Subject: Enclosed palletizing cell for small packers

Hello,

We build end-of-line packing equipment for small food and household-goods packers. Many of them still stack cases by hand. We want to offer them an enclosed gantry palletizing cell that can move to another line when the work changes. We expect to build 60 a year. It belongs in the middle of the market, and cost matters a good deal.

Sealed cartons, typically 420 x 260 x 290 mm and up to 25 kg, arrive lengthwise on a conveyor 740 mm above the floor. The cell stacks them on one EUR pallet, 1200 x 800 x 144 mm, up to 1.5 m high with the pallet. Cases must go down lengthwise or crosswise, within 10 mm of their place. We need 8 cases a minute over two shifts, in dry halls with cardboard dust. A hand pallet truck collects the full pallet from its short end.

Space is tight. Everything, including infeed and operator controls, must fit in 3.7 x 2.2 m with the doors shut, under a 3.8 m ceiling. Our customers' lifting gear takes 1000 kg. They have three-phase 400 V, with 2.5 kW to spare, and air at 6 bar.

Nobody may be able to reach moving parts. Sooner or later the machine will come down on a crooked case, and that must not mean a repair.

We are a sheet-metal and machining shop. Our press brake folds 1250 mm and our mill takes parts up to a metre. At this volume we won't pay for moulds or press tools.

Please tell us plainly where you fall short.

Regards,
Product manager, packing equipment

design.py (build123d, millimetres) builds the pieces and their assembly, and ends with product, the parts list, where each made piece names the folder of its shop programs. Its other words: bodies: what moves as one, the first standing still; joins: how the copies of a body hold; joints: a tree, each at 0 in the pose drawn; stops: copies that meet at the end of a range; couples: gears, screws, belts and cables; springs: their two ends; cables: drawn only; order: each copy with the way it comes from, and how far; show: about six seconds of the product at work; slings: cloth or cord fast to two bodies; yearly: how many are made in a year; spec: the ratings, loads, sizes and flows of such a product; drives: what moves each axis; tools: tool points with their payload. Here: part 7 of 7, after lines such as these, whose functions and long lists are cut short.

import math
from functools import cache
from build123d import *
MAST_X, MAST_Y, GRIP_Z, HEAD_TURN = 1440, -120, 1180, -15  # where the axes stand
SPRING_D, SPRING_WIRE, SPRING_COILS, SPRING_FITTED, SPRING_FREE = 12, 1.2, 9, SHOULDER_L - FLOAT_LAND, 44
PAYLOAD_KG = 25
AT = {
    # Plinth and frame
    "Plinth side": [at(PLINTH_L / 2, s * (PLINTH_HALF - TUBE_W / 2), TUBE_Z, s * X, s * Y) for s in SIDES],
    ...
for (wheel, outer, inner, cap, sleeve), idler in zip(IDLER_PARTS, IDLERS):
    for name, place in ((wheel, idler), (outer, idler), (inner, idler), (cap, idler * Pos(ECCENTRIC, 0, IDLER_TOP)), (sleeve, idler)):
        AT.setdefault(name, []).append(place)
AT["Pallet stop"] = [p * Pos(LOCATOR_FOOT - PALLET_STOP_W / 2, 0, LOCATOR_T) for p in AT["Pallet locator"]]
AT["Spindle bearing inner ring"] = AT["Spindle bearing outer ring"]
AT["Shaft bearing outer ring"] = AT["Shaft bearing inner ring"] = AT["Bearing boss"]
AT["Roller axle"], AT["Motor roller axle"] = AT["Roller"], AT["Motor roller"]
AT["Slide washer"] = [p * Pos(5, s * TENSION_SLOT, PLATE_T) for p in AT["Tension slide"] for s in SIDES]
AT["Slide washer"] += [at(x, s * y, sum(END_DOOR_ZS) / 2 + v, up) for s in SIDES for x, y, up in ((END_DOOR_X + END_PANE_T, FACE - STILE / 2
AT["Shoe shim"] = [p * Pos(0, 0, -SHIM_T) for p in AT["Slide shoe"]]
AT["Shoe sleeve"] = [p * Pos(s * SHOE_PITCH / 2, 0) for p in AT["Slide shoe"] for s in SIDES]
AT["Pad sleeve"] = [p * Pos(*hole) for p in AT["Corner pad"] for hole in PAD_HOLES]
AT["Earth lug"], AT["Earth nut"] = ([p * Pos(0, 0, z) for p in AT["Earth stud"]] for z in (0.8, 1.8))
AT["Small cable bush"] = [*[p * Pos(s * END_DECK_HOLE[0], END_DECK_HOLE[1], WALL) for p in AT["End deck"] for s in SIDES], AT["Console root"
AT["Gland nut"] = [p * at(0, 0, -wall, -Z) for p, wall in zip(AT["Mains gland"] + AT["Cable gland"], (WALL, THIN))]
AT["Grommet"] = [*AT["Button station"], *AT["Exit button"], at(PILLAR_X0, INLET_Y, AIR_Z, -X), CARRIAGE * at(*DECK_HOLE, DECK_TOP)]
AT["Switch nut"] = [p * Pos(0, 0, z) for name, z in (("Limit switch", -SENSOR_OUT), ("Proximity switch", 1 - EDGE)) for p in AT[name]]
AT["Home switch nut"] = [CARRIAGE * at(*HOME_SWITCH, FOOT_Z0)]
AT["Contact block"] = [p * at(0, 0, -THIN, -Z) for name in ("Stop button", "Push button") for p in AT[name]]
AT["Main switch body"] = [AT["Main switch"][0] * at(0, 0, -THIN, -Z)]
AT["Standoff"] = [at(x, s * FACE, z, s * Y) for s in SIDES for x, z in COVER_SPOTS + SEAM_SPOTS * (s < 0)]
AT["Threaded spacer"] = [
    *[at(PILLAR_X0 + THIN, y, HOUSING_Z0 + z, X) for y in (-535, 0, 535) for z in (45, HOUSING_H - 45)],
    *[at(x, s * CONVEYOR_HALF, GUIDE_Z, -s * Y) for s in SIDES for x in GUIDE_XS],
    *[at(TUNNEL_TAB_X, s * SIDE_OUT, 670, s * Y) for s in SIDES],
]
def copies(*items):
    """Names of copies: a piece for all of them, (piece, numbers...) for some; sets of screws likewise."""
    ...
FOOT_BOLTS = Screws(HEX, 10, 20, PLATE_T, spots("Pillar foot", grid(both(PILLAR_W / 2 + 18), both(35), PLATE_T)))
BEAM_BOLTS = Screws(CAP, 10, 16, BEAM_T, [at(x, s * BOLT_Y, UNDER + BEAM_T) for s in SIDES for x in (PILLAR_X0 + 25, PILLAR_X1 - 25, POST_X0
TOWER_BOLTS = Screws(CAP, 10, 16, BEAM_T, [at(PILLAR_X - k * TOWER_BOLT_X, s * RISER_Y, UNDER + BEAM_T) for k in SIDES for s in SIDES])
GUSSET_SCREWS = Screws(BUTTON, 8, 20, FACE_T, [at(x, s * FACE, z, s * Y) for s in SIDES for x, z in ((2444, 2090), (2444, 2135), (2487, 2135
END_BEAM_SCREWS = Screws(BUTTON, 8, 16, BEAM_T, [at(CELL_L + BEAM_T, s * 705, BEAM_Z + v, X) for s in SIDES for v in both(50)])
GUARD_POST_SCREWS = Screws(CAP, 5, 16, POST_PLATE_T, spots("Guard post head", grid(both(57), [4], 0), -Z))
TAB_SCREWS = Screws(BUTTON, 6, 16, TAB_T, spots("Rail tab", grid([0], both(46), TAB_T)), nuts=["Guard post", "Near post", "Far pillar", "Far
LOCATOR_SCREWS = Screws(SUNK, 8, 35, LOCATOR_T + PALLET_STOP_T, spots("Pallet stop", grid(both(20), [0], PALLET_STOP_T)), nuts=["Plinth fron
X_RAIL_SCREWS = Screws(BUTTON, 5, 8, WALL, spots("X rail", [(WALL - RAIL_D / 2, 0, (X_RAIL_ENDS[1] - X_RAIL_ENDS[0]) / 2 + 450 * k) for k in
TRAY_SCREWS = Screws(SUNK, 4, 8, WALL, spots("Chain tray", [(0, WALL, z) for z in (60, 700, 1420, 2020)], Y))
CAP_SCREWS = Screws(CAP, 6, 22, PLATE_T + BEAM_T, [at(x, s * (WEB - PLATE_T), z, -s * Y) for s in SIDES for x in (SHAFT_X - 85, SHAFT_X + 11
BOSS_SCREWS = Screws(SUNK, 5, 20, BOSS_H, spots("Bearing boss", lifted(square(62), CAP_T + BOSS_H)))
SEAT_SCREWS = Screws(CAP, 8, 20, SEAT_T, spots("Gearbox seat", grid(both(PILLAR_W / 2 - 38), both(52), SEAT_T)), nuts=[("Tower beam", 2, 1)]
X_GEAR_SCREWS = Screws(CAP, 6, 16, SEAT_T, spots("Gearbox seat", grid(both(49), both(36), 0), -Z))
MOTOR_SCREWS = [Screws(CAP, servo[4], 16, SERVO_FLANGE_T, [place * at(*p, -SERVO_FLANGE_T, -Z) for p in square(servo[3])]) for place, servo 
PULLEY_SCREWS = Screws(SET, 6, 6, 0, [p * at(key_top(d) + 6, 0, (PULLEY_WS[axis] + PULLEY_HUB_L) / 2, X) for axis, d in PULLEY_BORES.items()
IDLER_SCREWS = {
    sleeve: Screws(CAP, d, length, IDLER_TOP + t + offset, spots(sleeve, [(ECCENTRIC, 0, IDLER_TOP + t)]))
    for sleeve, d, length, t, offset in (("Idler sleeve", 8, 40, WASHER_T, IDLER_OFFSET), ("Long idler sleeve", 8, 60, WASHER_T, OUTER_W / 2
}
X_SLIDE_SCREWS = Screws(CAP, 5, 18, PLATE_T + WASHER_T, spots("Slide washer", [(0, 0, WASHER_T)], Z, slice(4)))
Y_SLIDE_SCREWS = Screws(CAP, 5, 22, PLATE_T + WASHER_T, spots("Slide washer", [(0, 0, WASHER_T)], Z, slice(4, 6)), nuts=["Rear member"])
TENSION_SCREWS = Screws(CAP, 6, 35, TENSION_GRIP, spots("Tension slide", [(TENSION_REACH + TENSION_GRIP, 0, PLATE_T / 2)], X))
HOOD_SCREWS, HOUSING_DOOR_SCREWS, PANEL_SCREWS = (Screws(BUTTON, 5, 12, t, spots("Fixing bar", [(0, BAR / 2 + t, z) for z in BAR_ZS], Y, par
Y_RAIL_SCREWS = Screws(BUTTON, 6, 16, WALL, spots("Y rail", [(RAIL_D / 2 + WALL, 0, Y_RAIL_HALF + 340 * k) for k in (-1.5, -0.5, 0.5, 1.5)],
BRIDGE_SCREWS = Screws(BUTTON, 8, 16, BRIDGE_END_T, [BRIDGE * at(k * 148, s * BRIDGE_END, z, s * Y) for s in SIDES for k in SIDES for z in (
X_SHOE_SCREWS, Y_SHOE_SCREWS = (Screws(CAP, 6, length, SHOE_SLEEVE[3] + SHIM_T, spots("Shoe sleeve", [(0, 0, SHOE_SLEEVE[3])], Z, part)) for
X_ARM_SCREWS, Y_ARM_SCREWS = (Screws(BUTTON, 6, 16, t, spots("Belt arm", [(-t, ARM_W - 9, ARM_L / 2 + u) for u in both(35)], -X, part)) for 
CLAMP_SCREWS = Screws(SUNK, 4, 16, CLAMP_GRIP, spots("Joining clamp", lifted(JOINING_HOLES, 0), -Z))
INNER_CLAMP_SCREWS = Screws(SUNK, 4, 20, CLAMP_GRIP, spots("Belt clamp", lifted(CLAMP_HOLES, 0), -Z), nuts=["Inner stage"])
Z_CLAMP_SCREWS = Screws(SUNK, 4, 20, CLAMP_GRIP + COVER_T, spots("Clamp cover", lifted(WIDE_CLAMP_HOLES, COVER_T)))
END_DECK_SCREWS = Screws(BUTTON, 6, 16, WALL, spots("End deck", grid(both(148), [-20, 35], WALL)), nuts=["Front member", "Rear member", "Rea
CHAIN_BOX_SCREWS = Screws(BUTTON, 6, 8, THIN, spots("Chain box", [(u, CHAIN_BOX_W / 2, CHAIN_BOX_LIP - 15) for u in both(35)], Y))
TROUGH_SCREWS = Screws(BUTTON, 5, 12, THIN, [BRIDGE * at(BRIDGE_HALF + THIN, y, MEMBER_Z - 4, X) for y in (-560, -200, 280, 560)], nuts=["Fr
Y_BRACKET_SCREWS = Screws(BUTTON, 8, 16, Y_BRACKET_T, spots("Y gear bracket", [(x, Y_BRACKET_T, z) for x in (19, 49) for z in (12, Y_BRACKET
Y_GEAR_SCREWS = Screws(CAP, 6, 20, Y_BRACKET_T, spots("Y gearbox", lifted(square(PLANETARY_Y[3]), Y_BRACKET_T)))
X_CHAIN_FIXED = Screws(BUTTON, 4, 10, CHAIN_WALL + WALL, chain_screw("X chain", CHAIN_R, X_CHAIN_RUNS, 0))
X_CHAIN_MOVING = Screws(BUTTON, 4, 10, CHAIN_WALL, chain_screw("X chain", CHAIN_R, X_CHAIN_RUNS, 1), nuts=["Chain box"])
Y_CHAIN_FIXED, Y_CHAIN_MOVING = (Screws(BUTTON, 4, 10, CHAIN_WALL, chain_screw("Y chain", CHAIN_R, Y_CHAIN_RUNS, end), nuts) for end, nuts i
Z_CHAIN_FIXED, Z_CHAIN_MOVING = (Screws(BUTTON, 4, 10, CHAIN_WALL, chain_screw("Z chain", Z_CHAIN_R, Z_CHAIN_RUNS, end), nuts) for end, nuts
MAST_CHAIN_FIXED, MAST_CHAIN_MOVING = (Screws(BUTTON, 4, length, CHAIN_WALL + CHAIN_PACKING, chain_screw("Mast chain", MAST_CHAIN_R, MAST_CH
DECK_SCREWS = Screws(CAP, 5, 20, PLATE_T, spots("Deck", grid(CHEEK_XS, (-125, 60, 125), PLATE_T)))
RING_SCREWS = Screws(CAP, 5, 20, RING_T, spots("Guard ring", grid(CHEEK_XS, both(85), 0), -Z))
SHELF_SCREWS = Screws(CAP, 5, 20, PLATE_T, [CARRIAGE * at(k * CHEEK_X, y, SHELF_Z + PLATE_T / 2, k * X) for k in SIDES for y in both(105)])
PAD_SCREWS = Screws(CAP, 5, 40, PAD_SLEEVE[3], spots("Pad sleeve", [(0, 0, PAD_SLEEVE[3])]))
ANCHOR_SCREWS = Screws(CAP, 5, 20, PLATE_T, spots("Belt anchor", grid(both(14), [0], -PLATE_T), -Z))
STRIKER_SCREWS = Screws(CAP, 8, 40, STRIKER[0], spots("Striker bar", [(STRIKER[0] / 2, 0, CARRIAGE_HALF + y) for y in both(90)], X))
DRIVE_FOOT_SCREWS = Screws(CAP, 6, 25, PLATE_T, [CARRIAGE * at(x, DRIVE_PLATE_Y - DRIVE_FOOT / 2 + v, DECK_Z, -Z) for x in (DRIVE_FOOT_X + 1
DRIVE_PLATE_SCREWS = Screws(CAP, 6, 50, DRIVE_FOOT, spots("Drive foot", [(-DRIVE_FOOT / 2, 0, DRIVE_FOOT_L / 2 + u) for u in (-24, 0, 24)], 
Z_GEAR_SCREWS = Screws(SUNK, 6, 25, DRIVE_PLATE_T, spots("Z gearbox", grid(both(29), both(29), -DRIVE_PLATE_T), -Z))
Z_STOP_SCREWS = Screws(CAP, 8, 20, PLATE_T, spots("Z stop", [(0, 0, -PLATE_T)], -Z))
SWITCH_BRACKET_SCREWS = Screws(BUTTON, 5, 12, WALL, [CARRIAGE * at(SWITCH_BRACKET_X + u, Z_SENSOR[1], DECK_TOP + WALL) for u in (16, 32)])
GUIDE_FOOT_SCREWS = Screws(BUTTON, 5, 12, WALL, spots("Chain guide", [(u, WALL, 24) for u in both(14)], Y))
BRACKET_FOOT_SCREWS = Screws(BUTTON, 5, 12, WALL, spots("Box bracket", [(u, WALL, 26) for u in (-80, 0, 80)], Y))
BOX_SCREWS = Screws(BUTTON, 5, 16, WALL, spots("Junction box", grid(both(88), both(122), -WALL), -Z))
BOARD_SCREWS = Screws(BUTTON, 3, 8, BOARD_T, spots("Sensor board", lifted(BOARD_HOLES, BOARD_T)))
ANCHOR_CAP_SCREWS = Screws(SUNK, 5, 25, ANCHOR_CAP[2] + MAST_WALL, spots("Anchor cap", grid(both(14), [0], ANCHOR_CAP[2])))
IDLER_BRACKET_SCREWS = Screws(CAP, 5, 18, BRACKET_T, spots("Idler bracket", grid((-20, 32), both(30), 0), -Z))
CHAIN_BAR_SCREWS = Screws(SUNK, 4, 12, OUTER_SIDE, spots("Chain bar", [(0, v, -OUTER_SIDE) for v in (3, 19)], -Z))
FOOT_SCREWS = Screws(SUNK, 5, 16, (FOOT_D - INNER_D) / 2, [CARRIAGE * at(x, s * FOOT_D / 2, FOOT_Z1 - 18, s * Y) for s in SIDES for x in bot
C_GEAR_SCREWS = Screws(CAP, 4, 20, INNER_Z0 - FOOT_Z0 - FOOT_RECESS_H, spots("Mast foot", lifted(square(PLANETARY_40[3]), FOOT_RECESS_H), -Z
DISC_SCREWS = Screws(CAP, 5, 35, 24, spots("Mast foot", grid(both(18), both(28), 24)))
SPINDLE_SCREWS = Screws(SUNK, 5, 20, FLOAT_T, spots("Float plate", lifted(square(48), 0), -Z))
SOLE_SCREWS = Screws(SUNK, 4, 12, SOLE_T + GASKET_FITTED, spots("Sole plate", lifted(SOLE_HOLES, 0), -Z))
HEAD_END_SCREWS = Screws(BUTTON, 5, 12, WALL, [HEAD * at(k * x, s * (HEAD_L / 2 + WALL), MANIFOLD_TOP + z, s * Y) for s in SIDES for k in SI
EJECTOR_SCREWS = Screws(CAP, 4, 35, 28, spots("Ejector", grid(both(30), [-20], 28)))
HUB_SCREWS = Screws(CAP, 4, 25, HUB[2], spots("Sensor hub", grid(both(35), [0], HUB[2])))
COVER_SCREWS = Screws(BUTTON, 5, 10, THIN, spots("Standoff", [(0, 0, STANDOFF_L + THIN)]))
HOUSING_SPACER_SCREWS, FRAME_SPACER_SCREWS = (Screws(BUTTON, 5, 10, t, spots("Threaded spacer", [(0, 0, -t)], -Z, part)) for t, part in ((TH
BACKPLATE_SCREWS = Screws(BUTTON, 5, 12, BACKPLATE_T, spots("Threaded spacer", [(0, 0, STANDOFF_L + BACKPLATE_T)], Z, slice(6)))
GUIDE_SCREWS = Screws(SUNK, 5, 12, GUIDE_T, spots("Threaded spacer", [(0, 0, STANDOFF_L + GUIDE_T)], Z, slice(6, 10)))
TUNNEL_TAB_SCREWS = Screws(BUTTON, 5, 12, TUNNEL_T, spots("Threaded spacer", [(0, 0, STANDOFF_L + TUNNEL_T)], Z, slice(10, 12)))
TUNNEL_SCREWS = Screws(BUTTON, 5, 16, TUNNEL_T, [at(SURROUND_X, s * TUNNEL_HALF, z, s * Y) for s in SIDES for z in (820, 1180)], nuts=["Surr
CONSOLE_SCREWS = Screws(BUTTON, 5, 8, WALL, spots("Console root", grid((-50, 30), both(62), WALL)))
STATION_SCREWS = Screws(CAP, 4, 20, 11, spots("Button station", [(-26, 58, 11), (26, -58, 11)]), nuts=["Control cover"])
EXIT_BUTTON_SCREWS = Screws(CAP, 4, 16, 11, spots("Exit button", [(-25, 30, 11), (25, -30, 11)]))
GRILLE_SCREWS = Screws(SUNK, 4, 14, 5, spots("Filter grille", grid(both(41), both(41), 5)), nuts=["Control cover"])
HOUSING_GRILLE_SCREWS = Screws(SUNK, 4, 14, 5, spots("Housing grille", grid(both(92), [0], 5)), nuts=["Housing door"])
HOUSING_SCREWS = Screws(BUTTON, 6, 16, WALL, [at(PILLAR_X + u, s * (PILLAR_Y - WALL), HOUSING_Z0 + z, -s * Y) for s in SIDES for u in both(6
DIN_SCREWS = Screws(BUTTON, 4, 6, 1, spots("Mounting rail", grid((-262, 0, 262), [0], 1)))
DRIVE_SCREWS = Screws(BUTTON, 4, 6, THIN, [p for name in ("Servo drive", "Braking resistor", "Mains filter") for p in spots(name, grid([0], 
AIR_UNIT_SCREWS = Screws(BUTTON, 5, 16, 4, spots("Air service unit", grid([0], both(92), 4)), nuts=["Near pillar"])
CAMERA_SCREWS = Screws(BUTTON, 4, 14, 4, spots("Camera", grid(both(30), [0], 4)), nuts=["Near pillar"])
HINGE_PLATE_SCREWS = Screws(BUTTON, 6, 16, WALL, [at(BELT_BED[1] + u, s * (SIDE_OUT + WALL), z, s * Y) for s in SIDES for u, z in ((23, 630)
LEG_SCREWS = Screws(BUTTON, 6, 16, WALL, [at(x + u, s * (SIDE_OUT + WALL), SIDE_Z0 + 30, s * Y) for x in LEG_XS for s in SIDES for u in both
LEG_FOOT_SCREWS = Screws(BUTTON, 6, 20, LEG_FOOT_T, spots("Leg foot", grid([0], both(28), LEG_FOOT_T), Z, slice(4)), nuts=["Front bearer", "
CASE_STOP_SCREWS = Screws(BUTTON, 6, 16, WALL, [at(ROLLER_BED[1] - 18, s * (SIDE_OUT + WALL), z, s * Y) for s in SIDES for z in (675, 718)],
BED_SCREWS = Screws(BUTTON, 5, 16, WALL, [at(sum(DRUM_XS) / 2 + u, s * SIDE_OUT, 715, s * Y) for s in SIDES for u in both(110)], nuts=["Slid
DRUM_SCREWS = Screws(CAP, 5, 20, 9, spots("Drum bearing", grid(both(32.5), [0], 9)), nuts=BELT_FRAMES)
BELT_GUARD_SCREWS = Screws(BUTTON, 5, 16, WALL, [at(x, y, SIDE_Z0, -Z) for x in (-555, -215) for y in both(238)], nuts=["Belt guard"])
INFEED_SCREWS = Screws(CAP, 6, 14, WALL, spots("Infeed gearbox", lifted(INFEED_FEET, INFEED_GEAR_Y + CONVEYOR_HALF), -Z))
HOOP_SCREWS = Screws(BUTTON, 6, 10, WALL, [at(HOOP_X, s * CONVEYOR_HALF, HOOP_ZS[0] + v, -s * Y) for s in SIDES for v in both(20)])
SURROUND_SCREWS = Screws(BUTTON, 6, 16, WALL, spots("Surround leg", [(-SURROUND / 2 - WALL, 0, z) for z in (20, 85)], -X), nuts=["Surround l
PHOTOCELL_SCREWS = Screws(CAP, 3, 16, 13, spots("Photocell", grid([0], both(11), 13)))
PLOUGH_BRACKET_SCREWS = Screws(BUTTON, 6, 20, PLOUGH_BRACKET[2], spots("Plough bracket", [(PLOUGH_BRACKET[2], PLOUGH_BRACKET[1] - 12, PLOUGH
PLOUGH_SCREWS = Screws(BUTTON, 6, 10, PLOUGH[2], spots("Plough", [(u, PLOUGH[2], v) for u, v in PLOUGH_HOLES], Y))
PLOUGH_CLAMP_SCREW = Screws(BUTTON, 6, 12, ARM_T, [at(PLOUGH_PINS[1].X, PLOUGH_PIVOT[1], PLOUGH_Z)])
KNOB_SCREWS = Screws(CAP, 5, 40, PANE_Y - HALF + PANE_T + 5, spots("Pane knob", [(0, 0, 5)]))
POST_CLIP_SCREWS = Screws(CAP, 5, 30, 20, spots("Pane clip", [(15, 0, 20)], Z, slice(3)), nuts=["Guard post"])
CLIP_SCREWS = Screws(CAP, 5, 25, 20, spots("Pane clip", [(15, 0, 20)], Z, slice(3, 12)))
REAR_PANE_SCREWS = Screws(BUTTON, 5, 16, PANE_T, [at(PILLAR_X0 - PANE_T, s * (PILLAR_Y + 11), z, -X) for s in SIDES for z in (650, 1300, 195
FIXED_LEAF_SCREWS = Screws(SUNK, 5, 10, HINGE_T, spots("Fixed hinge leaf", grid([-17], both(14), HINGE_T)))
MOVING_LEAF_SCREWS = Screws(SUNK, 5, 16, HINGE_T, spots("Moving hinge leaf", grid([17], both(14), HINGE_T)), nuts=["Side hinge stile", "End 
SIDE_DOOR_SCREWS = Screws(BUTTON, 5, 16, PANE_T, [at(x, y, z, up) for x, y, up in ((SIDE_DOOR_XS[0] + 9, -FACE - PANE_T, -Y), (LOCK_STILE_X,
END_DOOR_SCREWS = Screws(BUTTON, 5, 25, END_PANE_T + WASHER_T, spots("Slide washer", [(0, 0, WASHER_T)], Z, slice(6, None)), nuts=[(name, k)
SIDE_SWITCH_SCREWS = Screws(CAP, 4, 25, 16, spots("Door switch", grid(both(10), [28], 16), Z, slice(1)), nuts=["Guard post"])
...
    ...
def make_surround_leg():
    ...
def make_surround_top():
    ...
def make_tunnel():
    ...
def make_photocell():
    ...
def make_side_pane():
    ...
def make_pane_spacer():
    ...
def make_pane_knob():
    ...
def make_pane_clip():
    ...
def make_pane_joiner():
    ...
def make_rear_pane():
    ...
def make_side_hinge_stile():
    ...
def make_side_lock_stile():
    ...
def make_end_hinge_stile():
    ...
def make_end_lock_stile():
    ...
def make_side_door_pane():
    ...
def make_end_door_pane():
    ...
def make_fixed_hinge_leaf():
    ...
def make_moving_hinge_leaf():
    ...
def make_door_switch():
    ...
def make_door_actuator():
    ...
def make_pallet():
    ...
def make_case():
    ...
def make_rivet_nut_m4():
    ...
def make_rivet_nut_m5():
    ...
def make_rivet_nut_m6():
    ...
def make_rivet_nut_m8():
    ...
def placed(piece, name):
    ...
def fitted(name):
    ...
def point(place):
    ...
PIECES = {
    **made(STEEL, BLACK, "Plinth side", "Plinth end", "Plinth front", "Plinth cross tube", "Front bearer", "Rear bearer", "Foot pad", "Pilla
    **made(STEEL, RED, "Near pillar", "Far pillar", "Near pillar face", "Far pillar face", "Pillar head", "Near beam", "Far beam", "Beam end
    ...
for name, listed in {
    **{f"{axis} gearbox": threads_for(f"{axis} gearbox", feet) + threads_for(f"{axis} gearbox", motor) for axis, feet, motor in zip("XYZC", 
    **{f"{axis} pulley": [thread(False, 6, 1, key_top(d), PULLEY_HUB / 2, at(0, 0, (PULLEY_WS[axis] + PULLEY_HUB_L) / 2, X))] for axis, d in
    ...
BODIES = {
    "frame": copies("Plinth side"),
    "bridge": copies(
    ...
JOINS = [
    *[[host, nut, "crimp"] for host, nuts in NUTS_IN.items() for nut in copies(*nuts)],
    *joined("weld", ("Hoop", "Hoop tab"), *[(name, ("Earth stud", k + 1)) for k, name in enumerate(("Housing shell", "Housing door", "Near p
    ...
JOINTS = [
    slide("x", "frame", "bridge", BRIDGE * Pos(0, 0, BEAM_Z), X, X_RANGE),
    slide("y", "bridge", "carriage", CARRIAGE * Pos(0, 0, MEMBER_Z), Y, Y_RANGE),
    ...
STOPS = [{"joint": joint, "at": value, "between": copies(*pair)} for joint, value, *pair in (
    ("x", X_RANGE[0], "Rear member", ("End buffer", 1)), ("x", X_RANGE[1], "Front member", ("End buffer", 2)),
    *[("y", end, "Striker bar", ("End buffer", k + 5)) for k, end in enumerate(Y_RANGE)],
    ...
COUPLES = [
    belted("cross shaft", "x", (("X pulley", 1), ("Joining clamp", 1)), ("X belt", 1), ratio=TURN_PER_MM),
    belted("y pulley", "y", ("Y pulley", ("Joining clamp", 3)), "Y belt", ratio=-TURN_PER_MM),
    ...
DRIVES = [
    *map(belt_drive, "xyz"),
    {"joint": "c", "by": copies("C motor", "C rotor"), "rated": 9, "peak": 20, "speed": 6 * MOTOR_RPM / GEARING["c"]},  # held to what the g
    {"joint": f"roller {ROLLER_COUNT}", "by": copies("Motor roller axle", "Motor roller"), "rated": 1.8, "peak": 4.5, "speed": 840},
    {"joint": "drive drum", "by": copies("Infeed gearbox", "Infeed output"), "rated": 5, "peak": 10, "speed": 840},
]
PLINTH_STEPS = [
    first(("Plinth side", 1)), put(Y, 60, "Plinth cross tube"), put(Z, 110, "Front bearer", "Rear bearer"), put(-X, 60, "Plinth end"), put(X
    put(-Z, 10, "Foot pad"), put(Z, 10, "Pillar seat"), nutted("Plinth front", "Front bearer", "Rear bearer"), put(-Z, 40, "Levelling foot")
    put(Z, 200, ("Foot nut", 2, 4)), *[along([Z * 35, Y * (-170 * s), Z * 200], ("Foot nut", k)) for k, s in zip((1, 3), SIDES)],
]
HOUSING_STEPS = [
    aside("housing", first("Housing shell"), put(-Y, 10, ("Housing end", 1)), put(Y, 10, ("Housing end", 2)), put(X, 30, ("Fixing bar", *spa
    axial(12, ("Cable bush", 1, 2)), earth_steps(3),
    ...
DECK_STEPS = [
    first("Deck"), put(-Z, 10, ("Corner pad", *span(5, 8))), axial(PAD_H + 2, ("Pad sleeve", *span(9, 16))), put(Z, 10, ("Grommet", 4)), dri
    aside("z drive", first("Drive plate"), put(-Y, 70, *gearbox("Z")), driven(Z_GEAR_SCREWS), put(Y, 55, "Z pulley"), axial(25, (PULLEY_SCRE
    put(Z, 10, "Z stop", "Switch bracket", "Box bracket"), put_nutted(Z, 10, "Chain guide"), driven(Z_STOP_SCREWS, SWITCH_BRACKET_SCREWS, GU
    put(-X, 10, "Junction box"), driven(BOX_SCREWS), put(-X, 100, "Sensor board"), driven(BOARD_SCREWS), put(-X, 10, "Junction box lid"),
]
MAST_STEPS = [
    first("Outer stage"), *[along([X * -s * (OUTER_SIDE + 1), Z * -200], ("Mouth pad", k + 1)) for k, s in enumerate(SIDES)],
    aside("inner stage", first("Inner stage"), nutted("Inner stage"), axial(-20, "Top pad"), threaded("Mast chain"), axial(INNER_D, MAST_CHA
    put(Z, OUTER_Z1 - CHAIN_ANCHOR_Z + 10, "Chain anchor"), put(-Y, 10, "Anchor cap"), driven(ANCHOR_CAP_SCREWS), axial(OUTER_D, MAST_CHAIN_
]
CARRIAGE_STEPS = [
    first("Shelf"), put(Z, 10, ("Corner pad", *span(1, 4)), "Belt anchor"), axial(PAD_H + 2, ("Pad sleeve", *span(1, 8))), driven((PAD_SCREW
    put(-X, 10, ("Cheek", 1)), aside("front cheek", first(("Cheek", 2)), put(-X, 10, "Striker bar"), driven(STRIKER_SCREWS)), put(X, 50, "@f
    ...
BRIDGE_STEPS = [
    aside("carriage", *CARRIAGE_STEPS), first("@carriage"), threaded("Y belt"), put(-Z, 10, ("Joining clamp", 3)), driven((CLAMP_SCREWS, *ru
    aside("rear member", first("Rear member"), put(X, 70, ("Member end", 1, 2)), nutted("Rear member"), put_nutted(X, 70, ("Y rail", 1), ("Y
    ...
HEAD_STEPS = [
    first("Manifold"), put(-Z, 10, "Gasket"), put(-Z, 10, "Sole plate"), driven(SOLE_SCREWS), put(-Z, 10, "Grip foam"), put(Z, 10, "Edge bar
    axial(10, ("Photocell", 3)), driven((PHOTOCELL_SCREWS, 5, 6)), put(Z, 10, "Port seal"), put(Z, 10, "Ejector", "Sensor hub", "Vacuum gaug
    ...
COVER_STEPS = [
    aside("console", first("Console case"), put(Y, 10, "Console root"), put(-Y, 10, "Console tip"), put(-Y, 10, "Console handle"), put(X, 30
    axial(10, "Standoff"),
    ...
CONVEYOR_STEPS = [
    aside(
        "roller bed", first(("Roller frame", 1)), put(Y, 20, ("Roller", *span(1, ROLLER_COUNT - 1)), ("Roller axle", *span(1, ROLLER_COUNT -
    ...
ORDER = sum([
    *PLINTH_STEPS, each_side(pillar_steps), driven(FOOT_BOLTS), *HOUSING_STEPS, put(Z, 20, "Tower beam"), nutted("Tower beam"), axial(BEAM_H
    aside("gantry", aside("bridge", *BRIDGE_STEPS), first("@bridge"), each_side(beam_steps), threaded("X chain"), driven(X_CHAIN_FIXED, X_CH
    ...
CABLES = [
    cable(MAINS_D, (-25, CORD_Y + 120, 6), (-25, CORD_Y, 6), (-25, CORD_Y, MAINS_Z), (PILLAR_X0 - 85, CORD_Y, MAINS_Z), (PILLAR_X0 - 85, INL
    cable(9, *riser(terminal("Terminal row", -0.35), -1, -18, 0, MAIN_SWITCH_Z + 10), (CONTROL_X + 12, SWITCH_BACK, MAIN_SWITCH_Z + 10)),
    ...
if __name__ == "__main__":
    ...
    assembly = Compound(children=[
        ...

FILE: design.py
        *placed(make_chain_anchor(), "Chain anchor"),  # Chain anchor
        *placed(make_anchor_cap(), "Anchor cap"),  # Anchor cap
        *placed(make_z_belt(), "Z belt"),  # Z belt
        *placed(make_doubling_belt(), "Doubling belt"),  # Doubling belt
        *placed(make_mast_foot(), "Mast foot"),  # Mast foot
        *placed(make_c_gearbox(), "C gearbox"),  # C gearbox
        *placed(make_c_gearbox_input(), "C gearbox input"),  # C gearbox input
        *placed(make_c_gearbox_output(), "C gearbox output"),  # C gearbox output
        *placed(make_c_motor(), "C motor"),  # C motor
        *placed(make_c_rotor(), "C rotor"),  # C rotor
        *placed(make_turn_disc(), "Turn disc"),  # Turn disc
        *placed(make_home_switch(), "Home switch"),  # Home switch
        *placed(make_spindle_bearing_outer_ring(), "Spindle bearing outer ring"),  # Spindle bearing outer ring
        *placed(make_bearing_spacer(), "Bearing spacer"),  # Bearing spacer
        *placed(make_spindle_spacer(), "Spindle spacer"),  # Spindle spacer
        *placed(make_spindle(), "Spindle"),  # Spindle
        *placed(make_spindle_nut(), "Spindle nut"),  # Spindle nut
        *placed(make_float_plate(), "Float plate"),  # Float plate
        *placed(make_shoulder_screw(), "Shoulder screw"),  # Shoulder screw
        *placed(make_overload_spring(), "Overload spring"),  # Overload spring
        *placed(make_manifold(), "Manifold"),  # Manifold
        *placed(make_gasket(), "Gasket"),  # Gasket
        *placed(make_sole_plate(), "Sole plate"),  # Sole plate
        *placed(make_grip_foam(), "Grip foam"),  # Grip foam
        *placed(make_edge_bar(), "Edge bar"),  # Edge bar
        *placed(make_head_end(), "Head end"),  # Head end
        *placed(make_ejector(), "Ejector"),  # Ejector
        *placed(make_port_seal(), "Port seal"),  # Port seal
        *placed(make_sensor_hub(), "Sensor hub"),  # Sensor hub
        *placed(make_vacuum_gauge(), "Vacuum gauge"),  # Vacuum gauge
        *placed(make_end_buffer(), "End buffer"),  # End buffer
        *placed(make_buffer(), "Buffer"),  # Buffer
        *placed(make_limit_switch(), "Limit switch"),  # Limit switch
        *placed(make_proximity_switch(), "Proximity switch"),  # Proximity switch
        *placed(make_control_cover(), "Control cover"),  # Control cover
        *placed(make_console_cover(), "Console cover"),  # Console cover
        *placed(make_top_cover(), "Top cover"),  # Top cover
        *placed(make_lower_far_cover(), "Lower far cover"),  # Lower far cover
        *placed(make_upper_far_cover(), "Upper far cover"),  # Upper far cover
        *placed(make_console_case(), "Console case"),  # Console case
        *placed(make_console_root(), "Console root"),  # Console root
        *placed(make_console_tip(), "Console tip"),  # Console tip
        *placed(make_console_handle(), "Console handle"),  # Console handle
        *placed(make_panel_pc(), "Panel PC"),  # Panel PC
        *placed(make_panel_screen(), "Panel screen"),  # Panel screen
        *placed(make_button_station(), "Button station"),  # Button station
        *placed(make_exit_button(), "Exit button"),  # Exit button
        *placed(make_filter_grille(), "Filter grille"),  # Filter grille
        *placed(make_stop_button(), "Stop button"),  # Stop button
        *placed(make_push_button(), "Push button"),  # Push button
        *placed(make_main_switch(), "Main switch"),  # Main switch
        *placed(make_housing_shell(), "Housing shell"),  # Housing shell
        *placed(make_housing_end(), "Housing end"),  # Housing end
        *placed(make_housing_door(), "Housing door"),  # Housing door
        *placed(make_door_strip(), "Door strip"),  # Door strip
        *placed(make_camera(), "Camera"),  # Camera
        *placed(make_housing_grille(), "Housing grille"),  # Housing grille
        *placed(make_backplate(), "Backplate"),  # Backplate
        *placed(make_mounting_rail(), "Mounting rail"),  # Mounting rail
        *placed(make_servo_drive(), "Servo drive"),  # Servo drive
        *placed(make_braking_resistor(), "Braking resistor"),  # Braking resistor
        *placed(make_mains_filter(), "Mains filter"),  # Mains filter
        *placed(make_terminal_row(), "Terminal row"),  # Terminal row
        *placed(make_circuit_breaker(), "Circuit breaker"),  # Circuit breaker
        *placed(make_contactor(), "Contactor"),  # Contactor
        *placed(make_safety_relay(), "Safety relay"),  # Safety relay
        *placed(make_power_supply(), "Power supply"),  # Power supply
        *placed(make_fuse_module(), "Fuse module"),  # Fuse module
        *placed(make_bus_coupler(), "Bus coupler"),  # Bus coupler
        *placed(make_motor_starter(), "Motor starter"),  # Motor starter
        *placed(make_roller_drive(), "Roller drive"),  # Roller drive
        *placed(make_mains_gland(), "Mains gland"),  # Mains gland
        *placed(make_cable_gland(), "Cable gland"),  # Cable gland
        *placed(make_cable_bush(), "Cable bush"),  # Cable bush
        *placed(make_earth_stud(), "Earth stud"),  # Earth stud
        *placed(make_air_service_unit(), "Air service unit"),  # Air service unit
        *placed(make_roller_frame(), "Roller frame"),  # Roller frame
        *placed(make_near_belt_frame(), "Near belt frame"),  # Near belt frame
        *placed(make_far_belt_frame(), "Far belt frame"),  # Far belt frame
        *placed(make_roller(), "Roller"),  # Roller
        *placed(make_motor_roller(), "Motor roller"),  # Motor roller
        *placed(make_axle_nut(), "Axle nut"),  # Axle nut
        *placed(make_round_belt(), "Round belt"),  # Round belt
        *placed(make_drive_drum(), "Drive drum"),  # Drive drum
        *placed(make_drum_key(), "Drum key"),  # Drum key
        *placed(make_drum_bearing(), "Drum bearing"),  # Drum bearing
        *placed(make_infeed_gearbox(), "Infeed gearbox"),  # Infeed gearbox
        *placed(make_infeed_output(), "Infeed output"),  # Infeed output
        *placed(make_infeed_motor(), "Infeed motor"),  # Infeed motor
        *placed(make_infeed_belt(), "Infeed belt"),  # Infeed belt
        *placed(make_slider_bed(), "Slider bed"),  # Slider bed
        *placed(make_hinge_plate(), "Hinge plate"),  # Hinge plate
        *placed(make_belt_guard(), "Belt guard"),  # Belt guard
        *placed(make_leg(), "Leg"),  # Leg
        *placed(make_long_leg(), "Long leg"),  # Long leg
        *placed(make_leg_foot(), "Leg foot"),  # Leg foot
        *placed(make_leg_gusset(), "Leg gusset"),  # Leg gusset
        *placed(make_leg_tie(), "Leg tie"),  # Leg tie
        *placed(make_case_stop(), "Case stop"),  # Case stop
        *placed(make_case_guide(), "Case guide"),  # Case guide
        *placed(make_plough(), "Plough"),  # Plough
        *placed(make_plough_arm(), "Plough arm"),  # Plough arm
        *placed(make_plough_bracket(), "Plough bracket"),  # Plough bracket
        *placed(make_hoop(), "Hoop"),  # Hoop
        *placed(make_hoop_tab(), "Hoop tab"),  # Hoop tab
        *placed(make_surround_leg(), "Surround leg"),  # Surround leg
        *placed(make_surround_top(), "Surround top"),  # Surround top
        *placed(make_tunnel(), "Tunnel"),  # Tunnel
        *placed(make_photocell(), "Photocell"),  # Photocell
        *placed(make_side_pane(), "Side pane"),  # Side pane
        *placed(make_pane_spacer(), "Pane spacer"),  # Pane spacer
        *placed(make_pane_knob(), "Pane knob"),  # Pane knob
        *placed(make_pane_clip(), "Pane clip"),  # Pane clip
        *placed(make_pane_joiner(), "Pane joiner"),  # Pane joiner
        *placed(make_rear_pane(), "Rear pane"),  # Rear pane
        *placed(make_side_hinge_stile(), "Side hinge stile"),  # Side hinge stile
        *placed(make_side_lock_stile(), "Side lock stile"),  # Side lock stile
        *placed(make_side_door_pane(), "Side door pane"),  # Side door pane
        *placed(make_end_hinge_stile(), "End hinge stile"),  # End hinge stile
        *placed(make_end_lock_stile(), "End lock stile"),  # End lock stile
        *placed(make_end_door_pane(), "End door pane"),  # End door pane
        *placed(make_fixed_hinge_leaf(), "Fixed hinge leaf"),  # Fixed hinge leaf
        *placed(make_moving_hinge_leaf(), "Moving hinge leaf"),  # Moving hinge leaf
        *placed(make_door_switch(), "Door switch"),  # Door switch
        *placed(make_door_actuator(), "Door actuator"),  # Door actuator
        *placed(make_pallet(), "Pallet"),  # Pallet
        *placed(make_case(), "Case"),  # Case
        *placed(make_idler(), "Idler"),  # Idler
        *placed(make_idler_outer_ring(), "Idler outer ring"),  # Idler outer ring
        *placed(make_idler_inner_ring(), "Idler inner ring"),  # Idler inner ring
        *placed(make_idler_washer(), "Idler washer"),  # Idler washer
        *placed(make_idler_sleeve(), "Idler sleeve"),  # Idler sleeve
        *placed(make_hoist_idler(), "Hoist idler"),  # Hoist idler
        *placed(make_hoist_idler_outer_ring(), "Hoist idler outer ring"),  # Hoist idler outer ring
        *placed(make_hoist_idler_inner_ring(), "Hoist idler inner ring"),  # Hoist idler inner ring
        *placed(make_hoist_idler_washer(), "Hoist idler washer"),  # Hoist idler washer
        *placed(make_hoist_idler_sleeve(), "Hoist idler sleeve"),  # Hoist idler sleeve
        *placed(make_long_idler_sleeve(), "Long idler sleeve"),  # Long idler sleeve
        *placed(make_back_idler(), "Back idler"),  # Back idler
        *placed(make_pallet_stop(), "Pallet stop"),  # Pallet stop
        *placed(make_spindle_bearing_inner_ring(), "Spindle bearing inner ring"),  # Spindle bearing inner ring
        *placed(make_shaft_bearing_outer_ring(), "Shaft bearing outer ring"),  # Shaft bearing outer ring
        *placed(make_shaft_bearing_inner_ring(), "Shaft bearing inner ring"),  # Shaft bearing inner ring
        *placed(make_roller_axle(), "Roller axle"),  # Roller axle
        *placed(make_motor_roller_axle(), "Motor roller axle"),  # Motor roller axle
        *placed(make_slide_washer(), "Slide washer"),  # Slide washer
        *placed(make_shoe_shim(), "Shoe shim"),  # Shoe shim
        *placed(make_shoe_sleeve(), "Shoe sleeve"),  # Shoe sleeve
        *placed(make_pad_sleeve(), "Pad sleeve"),  # Pad sleeve
        *placed(make_earth_lug(), "Earth lug"),  # Earth lug
        *placed(make_earth_nut(), "Earth nut"),  # Earth nut
        *placed(make_small_cable_bush(), "Small cable bush"),  # Small cable bush
        *placed(make_gland_nut(), "Gland nut"),  # Gland nut
        *placed(make_grommet(), "Grommet"),  # Grommet
        *placed(make_switch_nut(), "Switch nut"),  # Switch nut
        *placed(make_home_switch_nut(), "Home switch nut"),  # Home switch nut
        *placed(make_contact_block(), "Contact block"),  # Contact block
        *placed(make_main_switch_body(), "Main switch body"),  # Main switch body
        *placed(make_standoff(), "Standoff"),  # Standoff
        *placed(make_threaded_spacer(), "Threaded spacer"),  # Threaded spacer
        *placed(make_rivet_nut_m8(), "Rivet nut M8"),  # Rivet nut M8
        *placed(make_rivet_nut_m6(), "Rivet nut M6"),  # Rivet nut M6
        *placed(make_rivet_nut_m5(), "Rivet nut M5"),  # Rivet nut M5
        *placed(make_rivet_nut_m4(), "Rivet nut M4"),  # Rivet nut M4
        *fitted("Button screw M3x8"),  # Button screw M3x8
        *fitted("Button screw M4x6"),  # Button screw M4x6
        *fitted("Button screw M4x10"),  # Button screw M4x10
        *fitted("Button screw M4x14"),  # Button screw M4x14
        *fitted("Button screw M4x18"),  # Button screw M4x18
        *fitted("Button screw M5x8"),  # Button screw M5x8
        *fitted("Button screw M5x10"),  # Button screw M5x10
        *fitted("Button screw M5x12"),  # Button screw M5x12
        *fitted("Button screw M5x16"),  # Button screw M5x16
        *fitted("Button screw M5x25"),  # Button screw M5x25
        *fitted("Button screw M6x8"),  # Button screw M6x8
        *fitted("Button screw M6x10"),  # Button screw M6x10
        *fitted("Button screw M6x12"),  # Button screw M6x12
        *fitted("Button screw M6x16"),  # Button screw M6x16
        *fitted("Button screw M6x20"),  # Button screw M6x20
        *fitted("Button screw M8x16"),  # Button screw M8x16
        *fitted("Button screw M8x20"),  # Button screw M8x20
        *fitted("Cap screw M3x16"),  # Cap screw M3x16
        *fitted("Cap screw M4x16"),  # Cap screw M4x16
        *fitted("Cap screw M4x20"),  # Cap screw M4x20
        *fitted("Cap screw M4x25"),  # Cap screw M4x25
        *fitted("Cap screw M4x35"),  # Cap screw M4x35
        *fitted("Cap screw M5x16"),  # Cap screw M5x16
        *fitted("Cap screw M5x18"),  # Cap screw M5x18

        *fitted("Cap screw M5x20"),  # Cap screw M5x20
        *fitted("Cap screw M5x22"),  # Cap screw M5x22
        *fitted("Cap screw M5x25"),  # Cap screw M5x25
        *fitted("Cap screw M5x30"),  # Cap screw M5x30
        *fitted("Cap screw M5x35"),  # Cap screw M5x35
        *fitted("Cap screw M5x40"),  # Cap screw M5x40
        *fitted("Cap screw M6x14"),  # Cap screw M6x14
        *fitted("Cap screw M6x16"),  # Cap screw M6x16
        *fitted("Cap screw M6x20"),  # Cap screw M6x20
        *fitted("Cap screw M6x22"),  # Cap screw M6x22
        *fitted("Cap screw M6x25"),  # Cap screw M6x25
        *fitted("Cap screw M6x30"),  # Cap screw M6x30
        *fitted("Cap screw M6x35"),  # Cap screw M6x35
        *fitted("Cap screw M6x50"),  # Cap screw M6x50
        *fitted("Cap screw M8x20"),  # Cap screw M8x20
        *fitted("Cap screw M8x40"),  # Cap screw M8x40
        *fitted("Cap screw M8x60"),  # Cap screw M8x60
        *fitted("Cap screw M10x16"),  # Cap screw M10x16
        *fitted("Cap screw M10x45"),  # Cap screw M10x45
        *fitted("Hex bolt M10x20"),  # Hex bolt M10x20
        *fitted("Set screw M6x6"),  # Set screw M6x6
        *fitted("Sunk screw M4x8"),  # Sunk screw M4x8
        *fitted("Sunk screw M4x12"),  # Sunk screw M4x12
        *fitted("Sunk screw M4x14"),  # Sunk screw M4x14
        *fitted("Sunk screw M4x16"),  # Sunk screw M4x16
        *fitted("Sunk screw M4x20"),  # Sunk screw M4x20
        *fitted("Sunk screw M5x10"),  # Sunk screw M5x10
        *fitted("Sunk screw M5x12"),  # Sunk screw M5x12
        *fitted("Sunk screw M5x16"),  # Sunk screw M5x16
        *fitted("Sunk screw M5x20"),  # Sunk screw M5x20
        *fitted("Sunk screw M5x25"),  # Sunk screw M5x25
        *fitted("Sunk screw M6x25"),  # Sunk screw M6x25
        *fitted("Sunk screw M8x35"),  # Sunk screw M8x35
    ])

product = {
    "name": "Enclosed gantry case palletizer",
    "yearly": 60,
    "pieces": PIECES,
    "bodies": BODIES,
    "joins": JOINS,
    "joints": JOINTS,
    "stops": STOPS,
    "couples": COUPLES,
    "slings": [["X chain-1", "frame", "bridge"], ["X chain-2", "frame", "bridge"], ["Y chain-1", "bridge", "carriage"], ["Z chain-1", "carriage", "outer stage"], ["Mast chain-1", "inner stage", "outer stage"], ["Z belt-1", "carriage", "outer stage"]],
    "springs": [{"copy": name, "from": ["head", point(place)], "to": ["spindle", point(place * Pos(0, 0, SPRING_FITTED))]} for name, place in zip(copies("Overload spring"), AT["Overload spring"])],
    "drives": DRIVES,
    "tools": [{"on": "Sole plate-1", "at": [MAST_X, MAST_Y, GRIP_Z], "payload_kg": PAYLOAD_KG}],
    "cables": CABLES,
    "order": ORDER,
    "show": [
        {"move": {"x": -680, "y": 120, "c": 15}, "seconds": 1.1},
        {"move": {"z": -77}, "seconds": 0.5},
        {"move": {"z": 120}, "seconds": 0.7},
        {"move": {"x": 260, "y": 310, "c": 105}, "seconds": 1.5},
        {"move": {"z": -375, "roller 12": 860, "drive drum": 860, "feed": 375}, "seconds": 2.7},
        {"move": {"z": -175, "release": 400}, "seconds": 0.8},
    ],
    "spec": {"grams": 722000, "volts": 400, "watts": 2500},
}
